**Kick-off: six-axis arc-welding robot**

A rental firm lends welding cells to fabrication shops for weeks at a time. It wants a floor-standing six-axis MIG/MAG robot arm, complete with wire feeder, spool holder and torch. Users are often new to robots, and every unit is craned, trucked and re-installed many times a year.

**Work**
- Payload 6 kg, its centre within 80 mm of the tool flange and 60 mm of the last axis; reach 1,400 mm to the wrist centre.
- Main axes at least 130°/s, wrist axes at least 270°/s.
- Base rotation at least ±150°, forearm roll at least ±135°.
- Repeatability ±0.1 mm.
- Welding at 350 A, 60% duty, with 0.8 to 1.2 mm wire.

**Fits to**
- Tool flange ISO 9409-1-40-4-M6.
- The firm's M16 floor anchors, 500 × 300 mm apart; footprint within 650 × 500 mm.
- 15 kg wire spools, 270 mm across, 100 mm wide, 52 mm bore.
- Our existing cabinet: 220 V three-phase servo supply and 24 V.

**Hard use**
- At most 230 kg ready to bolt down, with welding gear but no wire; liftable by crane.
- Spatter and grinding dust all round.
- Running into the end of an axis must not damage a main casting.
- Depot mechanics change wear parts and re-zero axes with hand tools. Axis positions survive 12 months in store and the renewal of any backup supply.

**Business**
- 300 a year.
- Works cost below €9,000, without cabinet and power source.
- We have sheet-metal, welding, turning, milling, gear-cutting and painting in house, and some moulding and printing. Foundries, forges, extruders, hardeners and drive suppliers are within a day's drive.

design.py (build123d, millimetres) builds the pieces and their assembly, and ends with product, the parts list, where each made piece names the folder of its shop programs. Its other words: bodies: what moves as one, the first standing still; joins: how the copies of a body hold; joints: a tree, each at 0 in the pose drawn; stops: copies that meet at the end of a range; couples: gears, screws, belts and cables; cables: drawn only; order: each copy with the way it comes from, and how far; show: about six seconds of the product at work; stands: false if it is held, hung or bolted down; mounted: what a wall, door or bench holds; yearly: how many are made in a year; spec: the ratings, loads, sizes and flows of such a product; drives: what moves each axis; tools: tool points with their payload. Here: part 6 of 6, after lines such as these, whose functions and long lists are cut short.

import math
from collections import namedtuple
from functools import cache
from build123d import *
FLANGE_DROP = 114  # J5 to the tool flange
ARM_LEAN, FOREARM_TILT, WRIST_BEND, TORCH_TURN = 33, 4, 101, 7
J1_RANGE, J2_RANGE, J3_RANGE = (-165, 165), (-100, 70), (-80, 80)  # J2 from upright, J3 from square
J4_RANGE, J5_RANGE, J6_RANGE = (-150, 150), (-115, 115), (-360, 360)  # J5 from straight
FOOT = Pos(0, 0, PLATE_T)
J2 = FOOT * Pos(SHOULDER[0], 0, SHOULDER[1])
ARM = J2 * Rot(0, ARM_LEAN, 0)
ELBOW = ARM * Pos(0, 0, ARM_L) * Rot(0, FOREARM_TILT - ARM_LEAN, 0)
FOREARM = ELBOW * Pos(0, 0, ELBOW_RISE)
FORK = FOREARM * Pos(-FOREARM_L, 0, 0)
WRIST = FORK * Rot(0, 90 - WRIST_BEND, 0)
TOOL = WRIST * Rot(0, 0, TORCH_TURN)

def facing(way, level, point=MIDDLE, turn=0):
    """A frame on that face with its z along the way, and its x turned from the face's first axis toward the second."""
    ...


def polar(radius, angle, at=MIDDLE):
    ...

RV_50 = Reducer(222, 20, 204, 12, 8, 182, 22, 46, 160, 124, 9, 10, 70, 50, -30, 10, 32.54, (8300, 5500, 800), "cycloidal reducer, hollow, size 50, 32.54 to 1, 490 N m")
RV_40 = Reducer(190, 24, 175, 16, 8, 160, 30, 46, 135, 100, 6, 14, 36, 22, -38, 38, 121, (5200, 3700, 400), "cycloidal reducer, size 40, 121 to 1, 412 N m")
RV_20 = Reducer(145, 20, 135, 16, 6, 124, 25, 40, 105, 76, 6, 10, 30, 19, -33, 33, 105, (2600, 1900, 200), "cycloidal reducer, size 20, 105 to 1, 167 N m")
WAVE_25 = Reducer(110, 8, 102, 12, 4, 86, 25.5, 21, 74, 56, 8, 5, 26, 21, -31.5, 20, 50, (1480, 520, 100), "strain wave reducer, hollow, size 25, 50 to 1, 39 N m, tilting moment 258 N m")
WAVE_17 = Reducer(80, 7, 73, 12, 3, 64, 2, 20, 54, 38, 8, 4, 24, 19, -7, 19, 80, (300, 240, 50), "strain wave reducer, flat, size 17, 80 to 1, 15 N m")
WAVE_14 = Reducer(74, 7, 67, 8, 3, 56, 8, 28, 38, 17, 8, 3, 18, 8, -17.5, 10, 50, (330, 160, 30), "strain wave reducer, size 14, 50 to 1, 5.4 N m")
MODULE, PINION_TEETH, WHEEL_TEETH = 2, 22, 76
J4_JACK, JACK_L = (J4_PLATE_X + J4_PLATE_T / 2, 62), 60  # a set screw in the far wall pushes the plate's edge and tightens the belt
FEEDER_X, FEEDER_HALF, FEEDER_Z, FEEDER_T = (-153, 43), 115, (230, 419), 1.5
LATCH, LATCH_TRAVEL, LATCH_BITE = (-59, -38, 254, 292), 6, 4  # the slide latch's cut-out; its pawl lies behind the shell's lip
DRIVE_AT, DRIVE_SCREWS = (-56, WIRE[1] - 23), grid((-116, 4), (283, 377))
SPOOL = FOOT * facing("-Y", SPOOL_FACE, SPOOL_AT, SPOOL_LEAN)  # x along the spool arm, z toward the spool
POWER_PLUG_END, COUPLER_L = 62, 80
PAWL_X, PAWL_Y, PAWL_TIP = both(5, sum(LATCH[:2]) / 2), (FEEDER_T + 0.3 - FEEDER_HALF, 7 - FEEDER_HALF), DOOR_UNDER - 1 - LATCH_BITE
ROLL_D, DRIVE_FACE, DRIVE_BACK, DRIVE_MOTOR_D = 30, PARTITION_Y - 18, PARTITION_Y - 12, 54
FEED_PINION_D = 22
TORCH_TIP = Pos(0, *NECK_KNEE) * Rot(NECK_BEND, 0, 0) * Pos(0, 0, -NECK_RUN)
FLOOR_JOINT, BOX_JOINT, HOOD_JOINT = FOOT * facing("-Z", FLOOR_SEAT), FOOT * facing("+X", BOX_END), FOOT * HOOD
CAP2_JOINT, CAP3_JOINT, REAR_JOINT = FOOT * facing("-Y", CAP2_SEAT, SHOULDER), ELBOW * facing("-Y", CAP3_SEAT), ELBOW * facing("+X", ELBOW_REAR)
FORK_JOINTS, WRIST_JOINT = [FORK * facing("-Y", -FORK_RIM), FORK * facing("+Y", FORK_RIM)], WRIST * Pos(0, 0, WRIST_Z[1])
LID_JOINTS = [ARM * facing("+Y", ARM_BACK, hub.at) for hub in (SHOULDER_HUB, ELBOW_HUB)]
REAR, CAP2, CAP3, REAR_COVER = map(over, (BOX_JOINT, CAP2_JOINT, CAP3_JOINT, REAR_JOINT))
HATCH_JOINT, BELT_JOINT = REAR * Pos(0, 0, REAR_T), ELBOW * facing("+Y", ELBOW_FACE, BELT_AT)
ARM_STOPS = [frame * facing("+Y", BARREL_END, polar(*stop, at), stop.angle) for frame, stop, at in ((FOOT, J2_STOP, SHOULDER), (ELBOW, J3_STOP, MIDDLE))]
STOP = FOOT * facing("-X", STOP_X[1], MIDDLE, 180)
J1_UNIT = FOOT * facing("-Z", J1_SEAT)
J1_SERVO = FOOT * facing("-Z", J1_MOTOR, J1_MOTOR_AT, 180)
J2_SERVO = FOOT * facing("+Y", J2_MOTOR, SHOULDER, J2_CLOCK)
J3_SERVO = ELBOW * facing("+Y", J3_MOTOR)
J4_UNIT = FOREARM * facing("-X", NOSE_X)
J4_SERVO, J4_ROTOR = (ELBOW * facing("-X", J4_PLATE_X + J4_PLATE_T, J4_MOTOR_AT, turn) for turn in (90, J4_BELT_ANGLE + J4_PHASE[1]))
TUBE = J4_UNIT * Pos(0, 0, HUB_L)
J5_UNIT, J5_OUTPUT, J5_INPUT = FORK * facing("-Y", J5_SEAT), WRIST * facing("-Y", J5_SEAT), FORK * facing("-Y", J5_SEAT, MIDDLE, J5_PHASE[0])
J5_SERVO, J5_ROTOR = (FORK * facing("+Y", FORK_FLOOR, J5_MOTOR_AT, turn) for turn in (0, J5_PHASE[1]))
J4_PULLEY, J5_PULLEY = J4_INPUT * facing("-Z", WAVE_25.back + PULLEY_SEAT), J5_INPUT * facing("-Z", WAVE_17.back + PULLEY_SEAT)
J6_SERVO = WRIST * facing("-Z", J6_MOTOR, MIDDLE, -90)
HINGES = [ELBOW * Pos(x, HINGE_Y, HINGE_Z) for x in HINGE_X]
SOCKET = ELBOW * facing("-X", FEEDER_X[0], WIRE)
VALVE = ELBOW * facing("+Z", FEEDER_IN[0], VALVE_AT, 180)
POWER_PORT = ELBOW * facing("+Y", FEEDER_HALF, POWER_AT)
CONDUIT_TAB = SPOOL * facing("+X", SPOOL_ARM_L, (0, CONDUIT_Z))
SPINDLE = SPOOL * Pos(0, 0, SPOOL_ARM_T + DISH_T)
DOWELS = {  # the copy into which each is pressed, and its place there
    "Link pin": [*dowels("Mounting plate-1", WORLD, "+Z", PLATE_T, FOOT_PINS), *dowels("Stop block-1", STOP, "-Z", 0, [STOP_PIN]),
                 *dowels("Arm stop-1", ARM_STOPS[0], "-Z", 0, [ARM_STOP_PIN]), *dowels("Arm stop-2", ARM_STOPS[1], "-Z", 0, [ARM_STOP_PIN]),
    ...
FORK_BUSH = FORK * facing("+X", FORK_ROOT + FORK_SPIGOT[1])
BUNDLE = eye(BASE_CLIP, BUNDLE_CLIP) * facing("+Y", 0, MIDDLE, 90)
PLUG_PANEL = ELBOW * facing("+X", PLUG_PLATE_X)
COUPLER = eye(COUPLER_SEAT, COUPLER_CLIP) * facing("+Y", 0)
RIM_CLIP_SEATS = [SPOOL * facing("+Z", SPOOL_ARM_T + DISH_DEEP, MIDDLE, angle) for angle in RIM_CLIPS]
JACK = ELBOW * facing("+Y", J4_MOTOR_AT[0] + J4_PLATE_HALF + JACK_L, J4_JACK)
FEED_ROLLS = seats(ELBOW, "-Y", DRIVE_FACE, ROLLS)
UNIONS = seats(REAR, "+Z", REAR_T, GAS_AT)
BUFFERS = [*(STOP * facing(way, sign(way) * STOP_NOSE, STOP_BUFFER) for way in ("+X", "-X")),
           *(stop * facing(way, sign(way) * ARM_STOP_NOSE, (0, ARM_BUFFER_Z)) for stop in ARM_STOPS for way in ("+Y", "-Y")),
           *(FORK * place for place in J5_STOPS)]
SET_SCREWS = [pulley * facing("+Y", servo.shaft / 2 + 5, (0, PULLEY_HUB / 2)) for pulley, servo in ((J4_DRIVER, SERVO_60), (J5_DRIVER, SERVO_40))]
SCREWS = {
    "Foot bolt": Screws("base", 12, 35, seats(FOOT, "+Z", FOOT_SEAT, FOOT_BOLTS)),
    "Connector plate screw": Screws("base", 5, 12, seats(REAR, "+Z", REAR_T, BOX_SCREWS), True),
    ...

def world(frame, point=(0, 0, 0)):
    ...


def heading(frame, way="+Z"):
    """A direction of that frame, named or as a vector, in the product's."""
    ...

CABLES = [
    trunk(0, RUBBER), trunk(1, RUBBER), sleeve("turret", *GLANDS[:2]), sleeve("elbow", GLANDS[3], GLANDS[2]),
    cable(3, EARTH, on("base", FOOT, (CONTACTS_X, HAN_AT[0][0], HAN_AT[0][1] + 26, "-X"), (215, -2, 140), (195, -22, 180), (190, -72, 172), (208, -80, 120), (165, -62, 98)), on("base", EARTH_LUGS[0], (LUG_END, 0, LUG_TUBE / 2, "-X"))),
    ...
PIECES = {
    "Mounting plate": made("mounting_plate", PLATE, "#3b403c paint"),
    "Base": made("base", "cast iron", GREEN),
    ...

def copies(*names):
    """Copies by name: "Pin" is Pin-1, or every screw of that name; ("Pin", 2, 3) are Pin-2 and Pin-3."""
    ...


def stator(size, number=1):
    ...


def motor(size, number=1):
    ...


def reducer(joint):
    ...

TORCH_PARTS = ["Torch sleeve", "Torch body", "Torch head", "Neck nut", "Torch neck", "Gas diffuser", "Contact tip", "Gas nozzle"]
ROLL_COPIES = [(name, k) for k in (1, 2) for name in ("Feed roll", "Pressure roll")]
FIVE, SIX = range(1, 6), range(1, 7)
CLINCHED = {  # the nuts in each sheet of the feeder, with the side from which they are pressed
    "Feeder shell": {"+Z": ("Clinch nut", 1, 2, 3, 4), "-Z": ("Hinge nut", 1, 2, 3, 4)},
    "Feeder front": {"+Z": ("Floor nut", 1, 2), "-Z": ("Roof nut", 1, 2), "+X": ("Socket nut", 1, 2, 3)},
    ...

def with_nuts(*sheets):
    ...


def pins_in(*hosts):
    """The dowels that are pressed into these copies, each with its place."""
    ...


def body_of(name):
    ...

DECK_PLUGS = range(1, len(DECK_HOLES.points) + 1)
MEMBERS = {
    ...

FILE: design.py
    "forearm": ["J4 reducer output", "J4 hub", "J4 cable tube", "Forearm tube", "Fork", ("Fork cover", 1, 2), ("Fork gasket", 1, 2), "Fork bush", "Lead clip", "Zero plug",
                "J5 reducer case", "J5 motor plate", *stator(40), "J5 belt", "Trunnion", "Coil tray", "Wrist bearing inner", ("Buffer", 7, 8)],
    "J5 input": ["J5 reducer input", ("Reducer pulley", 2)],
    "J5 rotor": ["Servo 40 rotor", "J5 motor pulley", ("Set screw", 2)],
    "wrist": ["Wrist body", "J5 reducer output", "Wrist bearing outer", "Wrist cap", "Wrist gasket", "Lead drum", "Lead tie", "J6 motor flange", *stator(40, 2), "J6 reducer case", "Wrist nose", "J6 seal"],
    "J6 rotor": [("Servo 40 rotor", 2), "J6 reducer input"],
    "tool": ["Tool flange", "J6 reducer output", "Dowel", "Insulator", "Shock sensor", "Torch bracket", "Clamp cap", *TORCH_PARTS],
    "door": [*with_nuts("Feeder door"), "Latch housing", ("Hinge door leaf", 1, 2)],
    "latch": ["Latch slider"],
    "spool": ["Spool hub"],
    "feed pinion": ["Feed pinion"],
    **{f"{name.lower()} {k}": [(name, k)] for name, k in ROLL_COPIES},
}


def hinge(name, on, moves, frame, way="+Z", limits=None, pose=0, **words):
    return {"name": name, "type": "hinge", "on": on, "moves": moves, "at": world(frame), "axis": heading(frame, way), **({"range": [v - pose for v in limits]} if limits else {}), **words}


def slide(*sizes, **words):
    return hinge(*sizes, **words) | {"type": "slide"}


def geared(follows, drive, ratio, first, second, **words):
    return {"follows": follows, "drive": drive, **({"ratio": ratio} if ratio else {}), "between": copies(first, second), **words}


def drive(joint, size, number, rated, peak, speed):
    return {"joint": joint, "by": copies((f"Servo {size} stator", number), (f"Servo {size} rotor", number)), "rated": rated, "peak": peak, "speed": speed, "brake": True}


def put(frame, way, travel, *names):
    return {"put": copies(*names), "from": heading(frame, way), "travel": travel}


def fasten(name, *numbers, travel=None):
    kind = SCREWS[name]
    return put(kind.seats[numbers[0] - 1 if numbers else 0], "+Z", travel or kind.length + 20, (name, *numbers) if numbers else name)


def fasten_round(name, frame):
    """Screws round a tube: each comes in from the side, and then along it."""
    kind, steps = SCREWS[name], []
    for k, seat in enumerate(kind.seats):
        x, y, _ = (frame.inverse() * seat).position
        steps.append({"put": copies((name, k + 1)), "path": [heading(seat, (0, 0, kind.length + 5)), heading(frame, (x, y, 0))]})
    return steps


def first(*names):
    return {"put": copies(*names)}


def stretch(*names):
    return {"put": copies(*names), "in_place": "opened"}  # an O-ring stays whole and is stretched over its pilot


def loop_on(name):
    return {"put": copies(name), "in_place": "wound"}  # an endless belt is looped over its pulleys while the motor's plate is slack


def clinch(sheet):
    return [first(sheet), *(put(ELBOW, way, 10, nuts) for way, nuts in CLINCHED[sheet].items())]


def unit(name, steps, frame, way, travel):
    """What is built aside, and the step that brings it in."""
    return [{"group": name, "steps": steps}, {"put": [f"@{name}"], "from": heading(frame, way), "travel": travel}]


def doweled(name, number=1):
    """The steps that press its dowels into a copy."""
    return [put(place, "+Z", 25, pin) for pin, place in pins_in(f"{name}-{number}")]


def gearing(joint):
    return [first(*reducer(joint)), *doweled(f"{joint} reducer output")]


def end_stop(axis, frame, name, number=1):
    """A stop block is given its dowel and buffers before it is screwed on."""
    buffers = [put(BUFFERS[k - 1], "+Z", 20, ("Buffer", k)) for k in (2 * axis - 1, 2 * axis)]
    return unit(f"J{axis} stop", [first((name, number)), *doweled(name, number), *buffers], frame, "+Z", 30)


def cover(joint, gasket, name, travel=20):
    return [put(joint, "+Z", travel, gasket), put(joint, "+Z", travel, name)]


LATCH_SWING = 40
ORDER = [
    first("Turret"), put(FOOT, "-Z", 90, "J1 seal"),
    *unit("J1 gearing", [*gearing("J1"), stretch("J1 case ring"), put(J1_UNIT, "-Z", 40, "Centre wheel"), fasten("Wheel screw")], FOOT, "-Z", 80),
    fasten("J1 case screw"), put(FOOT, "-Z", 20, "J1 output ring"), *unit("base", [first("Base"), put(FOOT, "+Z", 130, ("Deck plug", *DECK_PLUGS))], FOOT, "-Z", 130), fasten("J1 output screw", travel=160),
    put(FOOT, "-Z", 130, "J1 tube ring"), *unit("J1 tube", [first("J1 cable tube"), put(FOOT, "-Z", 20, "Tube bush"), put(FOOT, "+Z", 20, ("Tube bush", 2))], FOOT, "-Z", 280),
    fasten("J1 tube screw", travel=130), put(FOOT, "-Z", 130, "Earth lug"), fasten("Base earth screw", travel=130), put(FOOT, "-Z", 140, "Grease fitting"),
    *unit("bundle clip", [first("Bundle clip"), put(BUNDLE, "+Z", 30, "Bundle insert")], FOOT, "-Z", 100), fasten("Base clip screw", travel=100),
    *cover(FLOOR_JOINT, "Floor gasket", "Floor plate"), fasten("Floor screw"),
    *unit("mounting plate", [first("Mounting plate"), *doweled("Mounting plate")], FOOT, "-Z", 20), fasten("Foot bolt", 1, 2, 5, 6), fasten("Foot bolt", 3, 4, 7, 8),
    *end_stop(1, STOP, "Stop block"), fasten("Stop screw"),
    put(FOOT, "+Z", 300, ("Grease fitting", 2)), put(FOOT, "+Y", 30, ("Grease port", 2)),
    *unit("J1 motor", [first(*motor(130)), put(J1_SERVO, "+Z", 70, "Servo 130 ring"), put(J1_SERVO, "+Z", 60, "Pinion"), put(J1_SERVO, "+Z", 10, "Pinion washer"), fasten("Pinion screw")], FOOT, "+Z", 300),
    fasten("J1 motor screw", travel=260), put(FOOT, "+Z", 260, "Harness post"), put(FOOT, "+Z", 120, "Motor clip"), fasten("Turret clip screw", 1, travel=120),
    *unit("J2 gearing", [*gearing("J2"), stretch("J2 case ring")], FOOT, "+Y", 100),
    fasten("J2 case screw"), *end_stop(2, ARM_STOPS[0], "Arm stop"), fasten("J2 stop screw"), put(FOOT, "+Z", 30, "Grease plug"),
    *unit("J2 motor", [first(*motor(130, 2)), put(J2_SERVO, "+Z", 70, ("Servo 130 ring", 2))], FOOT, "-Y", 210),
    fasten("J2 motor screw", travel=190), fasten("J2 shaft screw"), put(FOOT, "+Y", 40, "Trunk gland"), fasten("Turret gland screw"), fasten("Earth screw"),
    put(FOOT, "+Y", 10, "J2 output ring"), put(FOOT, "+Y", 40, "Lower arm"), put(ARM, "+Y", 80, ("J2 output washer", *SIX)), fasten("J2 output screw", travel=120),
    put(ARM, "+Y", 80, ("Earth lug", 2)), fasten("Arm earth screw", travel=80),
    *unit("elbow", [
        first("Elbow housing"),
        *unit("J3 gearing", [*gearing("J3"), stretch("J3 case ring")], ELBOW, "+Y", 90),
        fasten("J3 case screw"), *end_stop(3, ARM_STOPS[1], "Arm stop", 2), fasten("J3 stop screw"), put(ELBOW, "+X", 30, ("Grease plug", 2)),
        *unit("J3 motor", [first(*motor(80)), put(J3_SERVO, "+Z", 50, "Servo 80 ring")], ELBOW, "-Y", 150),
        fasten("J3 motor screw", travel=170), fasten("J3 shaft screw"), put(ELBOW, "+Y", 10, "J3 output ring"),
        *unit("J4 gearing", [*gearing("J4"), put(J4_PULLEY, "+Z", 20, "Reducer pulley"), fasten("J4 pulley screw")], ELBOW, "-X", 60),
        fasten("J4 case screw"),
        {"group": "J4 motor", "steps": [first(*motor(60)), put(J4_SERVO, "+Z", 40, "J4 motor plate"), fasten("J4 motor screw", travel=125), put(J4_SERVO, "+Z", 30, "J4 motor pulley"), put(SET_SCREWS[0], "+Z", 50, "Set screw")]},
        {"put": ["@J4 motor"], "path": [heading(ELBOW, move) for move in ((16, 0, 0), (0, 0, 28), (14, 0, 0), (0, 4, 10.5), (160, 0, 0))]},
        loop_on("J4 belt"), put(JACK, "+Z", JACK_L + 10, "Jack screw"), fasten("J4 plate screw", travel=170),
    ], FOOT, "-Y", 40),
    put(ARM, "+Y", 80, ("J3 output washer", *SIX)), fasten("J3 output screw", travel=120),
    *unit("J4 hub", [first("J4 hub"), put(J4_UNIT, "+Z", 90, "J4 cable tube"), *doweled("J4 hub")], J4_UNIT, "+Z", 90),
    fasten("J4 output screw"), put(J4_UNIT, "+Z", 20, "Forearm tube"), *fasten_round("Forearm screw", TUBE),
    *unit("fork", [first("Fork"), *doweled("Fork"), put(FORK_BUSH, "+Z", 20, "Fork bush"), *(put(BUFFERS[k - 1], "+Z", 20, ("Buffer", k)) for k in (7, 8))], J4_UNIT, "+Z", 20), *fasten_round("Fork screw", TUBE),
    put(FORK, "-X", 110, "Wrist body"),
    *unit("J5 gearing", [*gearing("J5"), put(J5_PULLEY, "+Z", 20, ("Reducer pulley", 2)), fasten("J5 pulley screw")], FORK, "+Y", 40),
    fasten("J5 case screw"), fasten("J5 output screw", travel=125), put(FORK, "-Y", 50, "Lead drum"),
    *unit("trunnion", [first("Trunnion"), put(FORK, "+Y", 20, "Wrist bearing inner", "Wrist bearing outer")], FORK, "-Y", 50), fasten("Trunnion screw"),
    put(FORK, "-Y", 30, "Coil tray"), fasten("Tray screw"), put(FORK, "-Y", 30, "Zero plug", "Lead clip"), fasten("Fork clip screw"),
    *unit("J5 motor", [first(*motor(40)), put(J5_SERVO, "+Z", 30, "J5 motor plate"), fasten("J5 motor screw", travel=110), put(J5_SERVO, "+Z", 30, "J5 motor pulley"), put(SET_SCREWS[1], "+Z", 50, ("Set screw", 2))], FORK, "+Y", 120),
    loop_on("J5 belt"), fasten("J5 plate screw"),
    *unit("J6 drive", [first("J6 motor flange"), put(WRIST, "+Z", 40, *motor(40, 2)), fasten("J6 motor screw", travel=110), put(WRIST, "-Z", 40, *reducer("J6")), fasten("J6 shaft screw", travel=35),
                       *doweled("J6 reducer output"), put(WRIST, "-Z", 20, "Tool flange"), fasten("J6 output screw")], WRIST, "-Z", 120),
    *unit("nose", [first("Wrist nose"), put(WRIST, "-Z", 15, "J6 seal")], WRIST, "-Z", 60),
    fasten("Nose screw", travel=75), {"put": copies("Lead tie"), "in_place": "tied"}, *cover(WRIST_JOINT, "Wrist gasket", "Wrist cap"), fasten("Wrist cap screw"),
    *cover(FORK_JOINTS[0], "Fork gasket", "Fork cover", 30), fasten("Fork cover screw", 1, 2, 3, 4, 5), *cover(FORK_JOINTS[1], ("Fork gasket", 2), ("Fork cover", 2), 30), fasten("Fork cover screw", 6, 7, 8, 9, 10),
    *unit("plug plate", [first("Plug plate"), put(PLUG_PANEL, "-Z", 20, ("Lead socket", *FIVE)), put(PLUG_PANEL, "+Z", 20, ("Lead plug", *FIVE)), put(PLUG_PANEL, "+Z", 20, "Lead grommet")], ELBOW, "+X", 60),
    fasten("Plug plate screw", travel=45), *cover(BELT_JOINT, "Belt gasket", "Belt cover"), fasten("Belt cover screw"),
    put(ARM, "+Y", 80, ("Grease fitting", 3, 4)), *cover(LID_JOINTS[0], "Shoulder lid gasket", "Shoulder lid"), *cover(LID_JOINTS[1], "Elbow lid gasket", "Elbow lid"), fasten("Lid screw"),
    put(ARM, "+Y", 30, ("Trunk gland", 2, 3), ("Grease port", 3, 4)), fasten("Lid gland screw"),
    *cover(CAP3_JOINT, "Elbow gasket", "Elbow cap", 70), fasten("Elbow cap screw", travel=75), *cover(REAR_JOINT, "Rear gasket", "Rear cover", 30), fasten("Rear cover screw"), put(REAR_COVER, "+Z", 20, "Lead gland"),
    *cover(CAP2_JOINT, "Shoulder gasket", "Shoulder cap", 70), fasten("Shoulder cap screw", travel=75), *cover(HOOD_JOINT, "Hood gasket", "Hood cover"), fasten("Hood screw"),
    put(REAR, "+Z", 20, "Connector gasket"),
    *unit("connector plate", [
        first("Connector plate"), put(REAR, "+Z", 30, "Connector", "Signal connector"), fasten("Connector screw", travel=50), put(REAR, "+Z", 30, ("Gas union", 1, 2), "Grease port"), put(REAR, "-Z", 30, ("Panel nut", 1, 2, 7)),
        put(REAR, "-Z", 20, ("Standoff", 1, 2, 3, 4)), put(REAR, "-Z", 20, "Battery board"), fasten("Board screw"),
    ], REAR, "+Z", 50),
    fasten("Connector plate screw"), put(REAR, "+Z", 20, "Hatch gasket"),
    *unit("battery hatch", [first("Battery hatch"), put(REAR, "-Z", 30, "Cell holder"), fasten("Holder screw", travel=40), put(REAR, "-Z", 40, ("Cell", 1, 2))], REAR, "+Z", 50), fasten("Hatch screw"),
    put(TOOL, "-Z", 20, "Dowel"), put(TOOL, "-Z", 20, "Insulator"), fasten("Insulator screw"),
    put(TOOL, "-Z", 20, "Shock sensor"), fasten("Sensor screw", travel=120),
    *unit("torch bracket", [first("Torch bracket"), *doweled("Torch bracket")], TOOL, "-Z", 20), fasten("Torch bracket screw", travel=50),
    put(TOOL, "-Y", 140, *TORCH_PARTS), put(TOOL, "-Y", 30, "Clamp cap"), fasten("Clamp screw"),
    put(ELBOW, "+Z", 20, "Feeder bracket"), fasten("Feeder bracket screw", travel=60),
    *unit("feeder", [
        *clinch("Feeder shell"), put(POWER_PORT, "+Z", 30, "Power socket", "Power contact", "Power plug"), put(POWER_PORT, "-Z", 30, "Power socket nut"),
        put(VALVE, "+Z", 30, "Gas valve"), put(VALVE, "-Z", 30, ("Panel nut", 6)),
        *unit("wire drive", [*clinch("Feeder partition"), put(ELBOW, "-Y", 130, "Wire drive", "Drive base", "Feed pinion", *ROLL_COPIES), fasten("Wire drive screw")], ELBOW, "-X", 220),
        *unit("feeder front", [*clinch("Feeder front"), put(SOCKET, "+Z", 40, "Torch socket", "Socket flange"), fasten("Torch socket screw"), put(SOCKET, "+Z", 20, "Feeder plug")], ELBOW, "-X", 50),
        *unit("feeder back", [*clinch("Feeder back"), put(ELBOW, "+X", 30, ("Conduit end", 2), "Control socket"), put(ELBOW, "-X", 30, ("Panel nut", 4, 5))], ELBOW, "+X", 50),
        fasten("Feeder roof screw"), fasten("Feeder floor screw"),
        {"group": "door", "steps": [
            *clinch("Feeder door"),
            put(ELBOW, (0, *polar(1, 90 + LATCH_SWING - 5)), 60, "Latch housing", "Latch slider") | {"turn": {"at": world(ELBOW, (0, -FEEDER_HALF, LATCH[2] - 1)), "axis": heading(ELBOW, "+X"), "angle": LATCH_SWING}},
            put(ELBOW, "+Z", 20, "Hinge fixed leaf", "Hinge door leaf"), put(ELBOW, "+Z", 20, ("Hinge fixed leaf", 2), ("Hinge door leaf", 2)), fasten("Door screw")]},
        {"put": ["@door"], "path": [heading(ELBOW, move) for move in ((0, 0, LATCH_TRAVEL), (0, -110, 0))]},
        fasten("Hinge screw"),
    ], ELBOW, "+Z", 20),
    fasten("Feeder bolt", travel=25), put(SOCKET, "+Z", 30, "Torch plug"), put(ELBOW, "+Y", 40, ("Trunk gland", 4)), fasten("Elbow gland screw"),
    put(ARM, "+Y", 30, ("Hose clip", 1, 2)), fasten("Arm clip screw"),
    *unit("coupler", [first("Coupler clip"), put(COUPLER, "+Z", COUPLER_L, "Welding coupler")], FOOT, "+Y", 30), fasten("Turret clip screw", 2),
    *unit("spool holder", [first("Spool arm"), put(SPOOL, "+Z", 100, "Spool cover"), put(SPOOL, "+Z", 100, "Spool spindle", "Spool hub"), fasten("Spindle screw"),
                           put(CONDUIT_TAB, "+Z", 30, "Conduit end"), put(CONDUIT_TAB, "-Z", 25, ("Panel nut", 3))], FOOT, "-Y", 40),
    fasten("Spool arm screw"), put(SPOOL, "+Z", 80, ("Spool cover", 2)), put(SPOOL, "+Z", 20, "Spool knob"),
    *(put(place, "+X", 20, ("Rim clip", k)) for k, place in enumerate(RIM_CLIP_SEATS, 1)),
]

SEAM = [(19.5, -46.1, 10.7, -12, -38, -14.7), (17.2, -56.2, 24, -11.8, -35.3, -11.8), (15.4, -66.9, 40, -11.6, -30.6, -8.9), (13.9, -79.7, 60.8, -11.2, -22.9, -5.9),
        (12.6, -87.5, 74.4, -8.3, -12.3, -32.8), (10.5, -94.5, 87.3, -3.8, -3.6, -59.7), (7.9, -96.6, 91.2, 1.6, -1.2, -87.4),
        (2.7, -93.5, 85.4, 0.5, -3.8, -82.1), (-2.5, -93.4, 85.3, -0.5, -3.8, -76.8), (-7.7, -96.4, 90.8, -1.5, -1.4, -71.6)]
APPROACH, LIFT = (23, -46, 18, -11, -30, -16), (-7, -98, 98, -3, 4, -73)


def axes(angles, seconds, wire=None):
    step = {"move": {f"J{k}": angle for k, angle in enumerate(angles, 1)}, "seconds": seconds}
    return {**step, "move": {**step["move"], "wire feed": wire}, "steady": True} if wire else step


product = {
    "name": "Six-axis arc-welding robot",
    "yearly": 300,
    "pieces": PIECES,
    "bodies": {body: body_of(body) for body in MEMBERS},
    "joins": [[*copies(a, b), how] for a, b, how in (
        ("J4 cable tube", "J4 hub", "press"), ("Wrist bearing inner", "Trunnion", "press"), ("J1 seal", "Turret", "press"), ("J6 seal", "Wrist nose", "press"),
        ("Dowel", "Tool flange", "press"), ("Latch housing", "Feeder door", "snap"), ("Fork bush", "Fork", "press"), ("Zero plug", "Fork", "press"), ("Feeder plug", "Feeder front", "press"),
        ("Torch body", "Clamp cap", "clamp"), ("Cell", "Cell holder", "clamp"), (("Cell", 2), "Cell holder", "clamp"), ("Welding coupler", "Coupler clip", "clamp"), ("Lead tie", ("Servo 40 brake", 2), "tie"),
        ("Bundle insert", "Bundle clip", "clamp"), ("Lead grommet", "Plug plate", "press"), *((("Lead socket", k), "Plug plate", "snap") for k in FIVE),
        *((("Deck plug", k), "Base", "press") for k in DECK_PLUGS), *((("Tube bush", k), "J1 cable tube", "press") for k in (1, 2)), *((("Rim clip", k), "Spool cover", "clamp") for k in (1, 2)),
        *(((name, k), tuple(host.rsplit("-", 1)), "press") for name, group in DOWELS.items() for k, (host, _) in enumerate(group, 1)),
        *(((name, k), sheet, "press") for sheet, sides in CLINCHED.items() for name, *numbers in sides.values() for k in numbers))],
    "joints": [
        hinge("J1", "base", "turret", FOOT, "+Z", J1_RANGE),
        hinge("J2", "turret", "lower arm", J2, "+Y", J2_RANGE, ARM_LEAN),
        hinge("J3", "lower arm", "elbow", ELBOW, "+Y", J3_RANGE, FOREARM_TILT - ARM_LEAN),
        hinge("J4", "elbow", "forearm", FOREARM, "-X", J4_RANGE),
        hinge("J5", "forearm", "wrist", FORK, "-Y", J5_RANGE, WRIST_BEND),
        hinge("J6", "wrist", "tool", WRIST, "+Z", J6_RANGE, TORCH_TURN),
        hinge("J1 wheel", "turret", "J1 wheel", FOOT), hinge("J1 rotor", "turret", "J1 rotor", J1_SERVO, "-Z"),
        hinge("J2 rotor", "turret", "J2 rotor", J2_SERVO), hinge("J3 rotor", "elbow", "J3 rotor", J3_SERVO),
        hinge("J4 input", "elbow", "J4 input", J4_UNIT), hinge("J4 rotor", "elbow", "J4 rotor", J4_SERVO),
        hinge("J5 input", "forearm", "J5 input", J5_UNIT), hinge("J5 rotor", "forearm", "J5 rotor", J5_SERVO, "-Z"),
        hinge("J6 rotor", "wrist", "J6 rotor", J6_SERVO, "-Z"),
        hinge("door", "elbow", "door", HINGES[0], "-X", (0, 170), holds_by=copies("Hinge fixed leaf", "Hinge door leaf"), after={"latch": LATCH_TRAVEL}),
        slide("latch", "door", "latch", ELBOW * Pos(sum(PAWL_X) / 2, sum(PAWL_Y) / 2, LATCH[2]), "+Z", (0, LATCH_TRAVEL), holds_by=copies("Latch housing", "Latch slider")),
        hinge("spool", "turret", "spool", SPINDLE, holds_by=copies("Spool spindle", "Spool hub")),
        hinge("wire feed", "elbow", "feed pinion", ELBOW * facing("-Y", DRIVE_FACE, DRIVE_AT), "-Z"),
        *(hinge(f"{name.lower()} {k}", "elbow", f"{name.lower()} {k}", place, "-Z") for (name, k), place in zip(ROLL_COPIES, FEED_ROLLS)),
    ],
    "stops": [{"joint": "latch", "at": at, "between": copies("Latch slider", "Latch housing")} for at in (0, LATCH_TRAVEL)],
    "couples": [
        geared("J1 wheel", "J1", -RV_50.ratio, "J1 reducer input", "J1 reducer output", unit=True),
        geared("J1 rotor", "J1 wheel", -WHEEL_TEETH / PINION_TEETH, "Pinion", "Centre wheel"),
        geared("J2 rotor", "J2", RV_40.ratio, "J2 reducer input", "J2 reducer output", unit=True),
        geared("J3 rotor", "J3", -RV_20.ratio, "J3 reducer input", "J3 reducer output", unit=True),
        geared("J4 input", "J4", -WAVE_25.ratio, "J4 reducer input", "J4 reducer output", unit=True),
        geared("J4 rotor", "J4 input", None, "J4 motor pulley", "Reducer pulley", belt="J4 belt-1"),
        geared("J5 input", "J5", -WAVE_17.ratio, "J5 reducer input", "J5 reducer output", unit=True),
        geared("J5 rotor", "J5 input", None, "J5 motor pulley", ("Reducer pulley", 2), belt="J5 belt-1"),
        geared("J6 rotor", "J6", -WAVE_14.ratio, "J6 reducer input", "J6 reducer output", unit=True),
        *(geared(f"feed roll {k}", "wire feed", -FEED_PINION_D / ROLL_D, ("Feed roll", k), "Feed pinion", unit=True) for k in (1, 2)),
        *(geared(f"pressure roll {k}", f"feed roll {k}", -1, ("Pressure roll", k), ("Feed roll", k), unit=True) for k in (1, 2)),
    ],
    "drives": [
        drive("J1", 130, 1, 430, 1225, 160), drive("J2", 130, 2, 412, 1029, 148), drive("J3", 80, 1, 167, 412, 250),
        drive("J4", 60, 1, 25, 56, 375), drive("J5", 40, 1, 15, 29, 310), drive("J6", 40, 2, 5.4, 18, 600),
        {"joint": "wire feed", "by": copies("Wire drive", "Feed pinion"), "rated": 2, "peak": 4, "speed": 1600},
    ],
    "tools": [{"on": "Tool flange-1", "at": world(TOOL, (0, 0, -FLANGE_DROP)), "payload_kg": 6}],
    # Supply rails; the cabinet with its drives, 24 V supply and two-channel stop circuit is left out, and all ends at the base's two connectors, which are coded against each other:
    #   220 V three-phase from each axis's drive: J1 and J2 7.5 A (22 A peak) on 1.5 mm2, J3 4.8 A (14 A) on 0.75 mm2, J4 1.6 A and J5, J6 1.1 A on 0.25 mm2.
    #   J1 to J3 take two of the connector's contacts a phase.
    #   Earth: from the power connector to a lug in the base, from the power trunk to a lug in the lower arm, and to every other link by its motor's earth core.
    #   The screw on the turret's rear lug takes the work cell's bonding strap.
    #   24 V 4 A from the cabinet, one output a brake (0.9 A at J1 and J2, 0.5 A at J3, 0.3 A at the others), in the motors' power leads. The stop circuit cuts drives and brakes.
    #   5 V 0.2 A and RS-485 from each drive to its encoder; 3.6 V 0.1 mA from the battery board, through the signal connector, keeps the turn counts.
    #   24 V 5 A from the welding source, through the power trunk and the feeder's lead, to the wire drive (3.5 A) and the gas valve (0.25 A).
    #   24 V 10 mA through the signal trunk, the feeder's lead and a lead tied along the torch cable to the shock sensor, whose break contact lies in the stop circuit.
    #   Welding current, 350 A at 32 V and 60% duty, runs in 70 mm2 from the coupler on the turret along the arm to the feeder's power socket, on to the torch socket, and returns through the work.
    #   The drive's base, the sockets' flanges and the torch's insulator keep the welding voltage off the feeder's case and the arm.
    #   J1 and J2 have their own leads from the connectors; J3 to J6 share the power and the signal trunk, which part into tails in the elbow.
    #   Those of J3 and J4 plug straight into their motors. Those of J5, J6 and the feeder end in the plug plate's five sockets, at 3.5 A a contact or less.
    "cables": CABLES,
    "order": ORDER,
    "show": [axes(APPROACH, 1), axes(SEAM[0], 0.3), *(axes(angles, 0.4, 250 * k) for k, angles in enumerate(SEAM[1:], 1)), axes(LIFT, 0.3), axes((0,) * 6, 1.3)],
    "stands": False,
    "mounted": ["Mounting plate-1"],
    "spec": {"grams": 199000,
             "mates": [["Tool flange-1", "PCD 40"]],
             "flows": [{"of": "shielding gas", "bar": 3, "in": world(UNIONS[1], (0, 0, 8)), "out": world(TOOL * TORCH_TIP, (5.5, 0, 6)), "bore": 2}]},
}
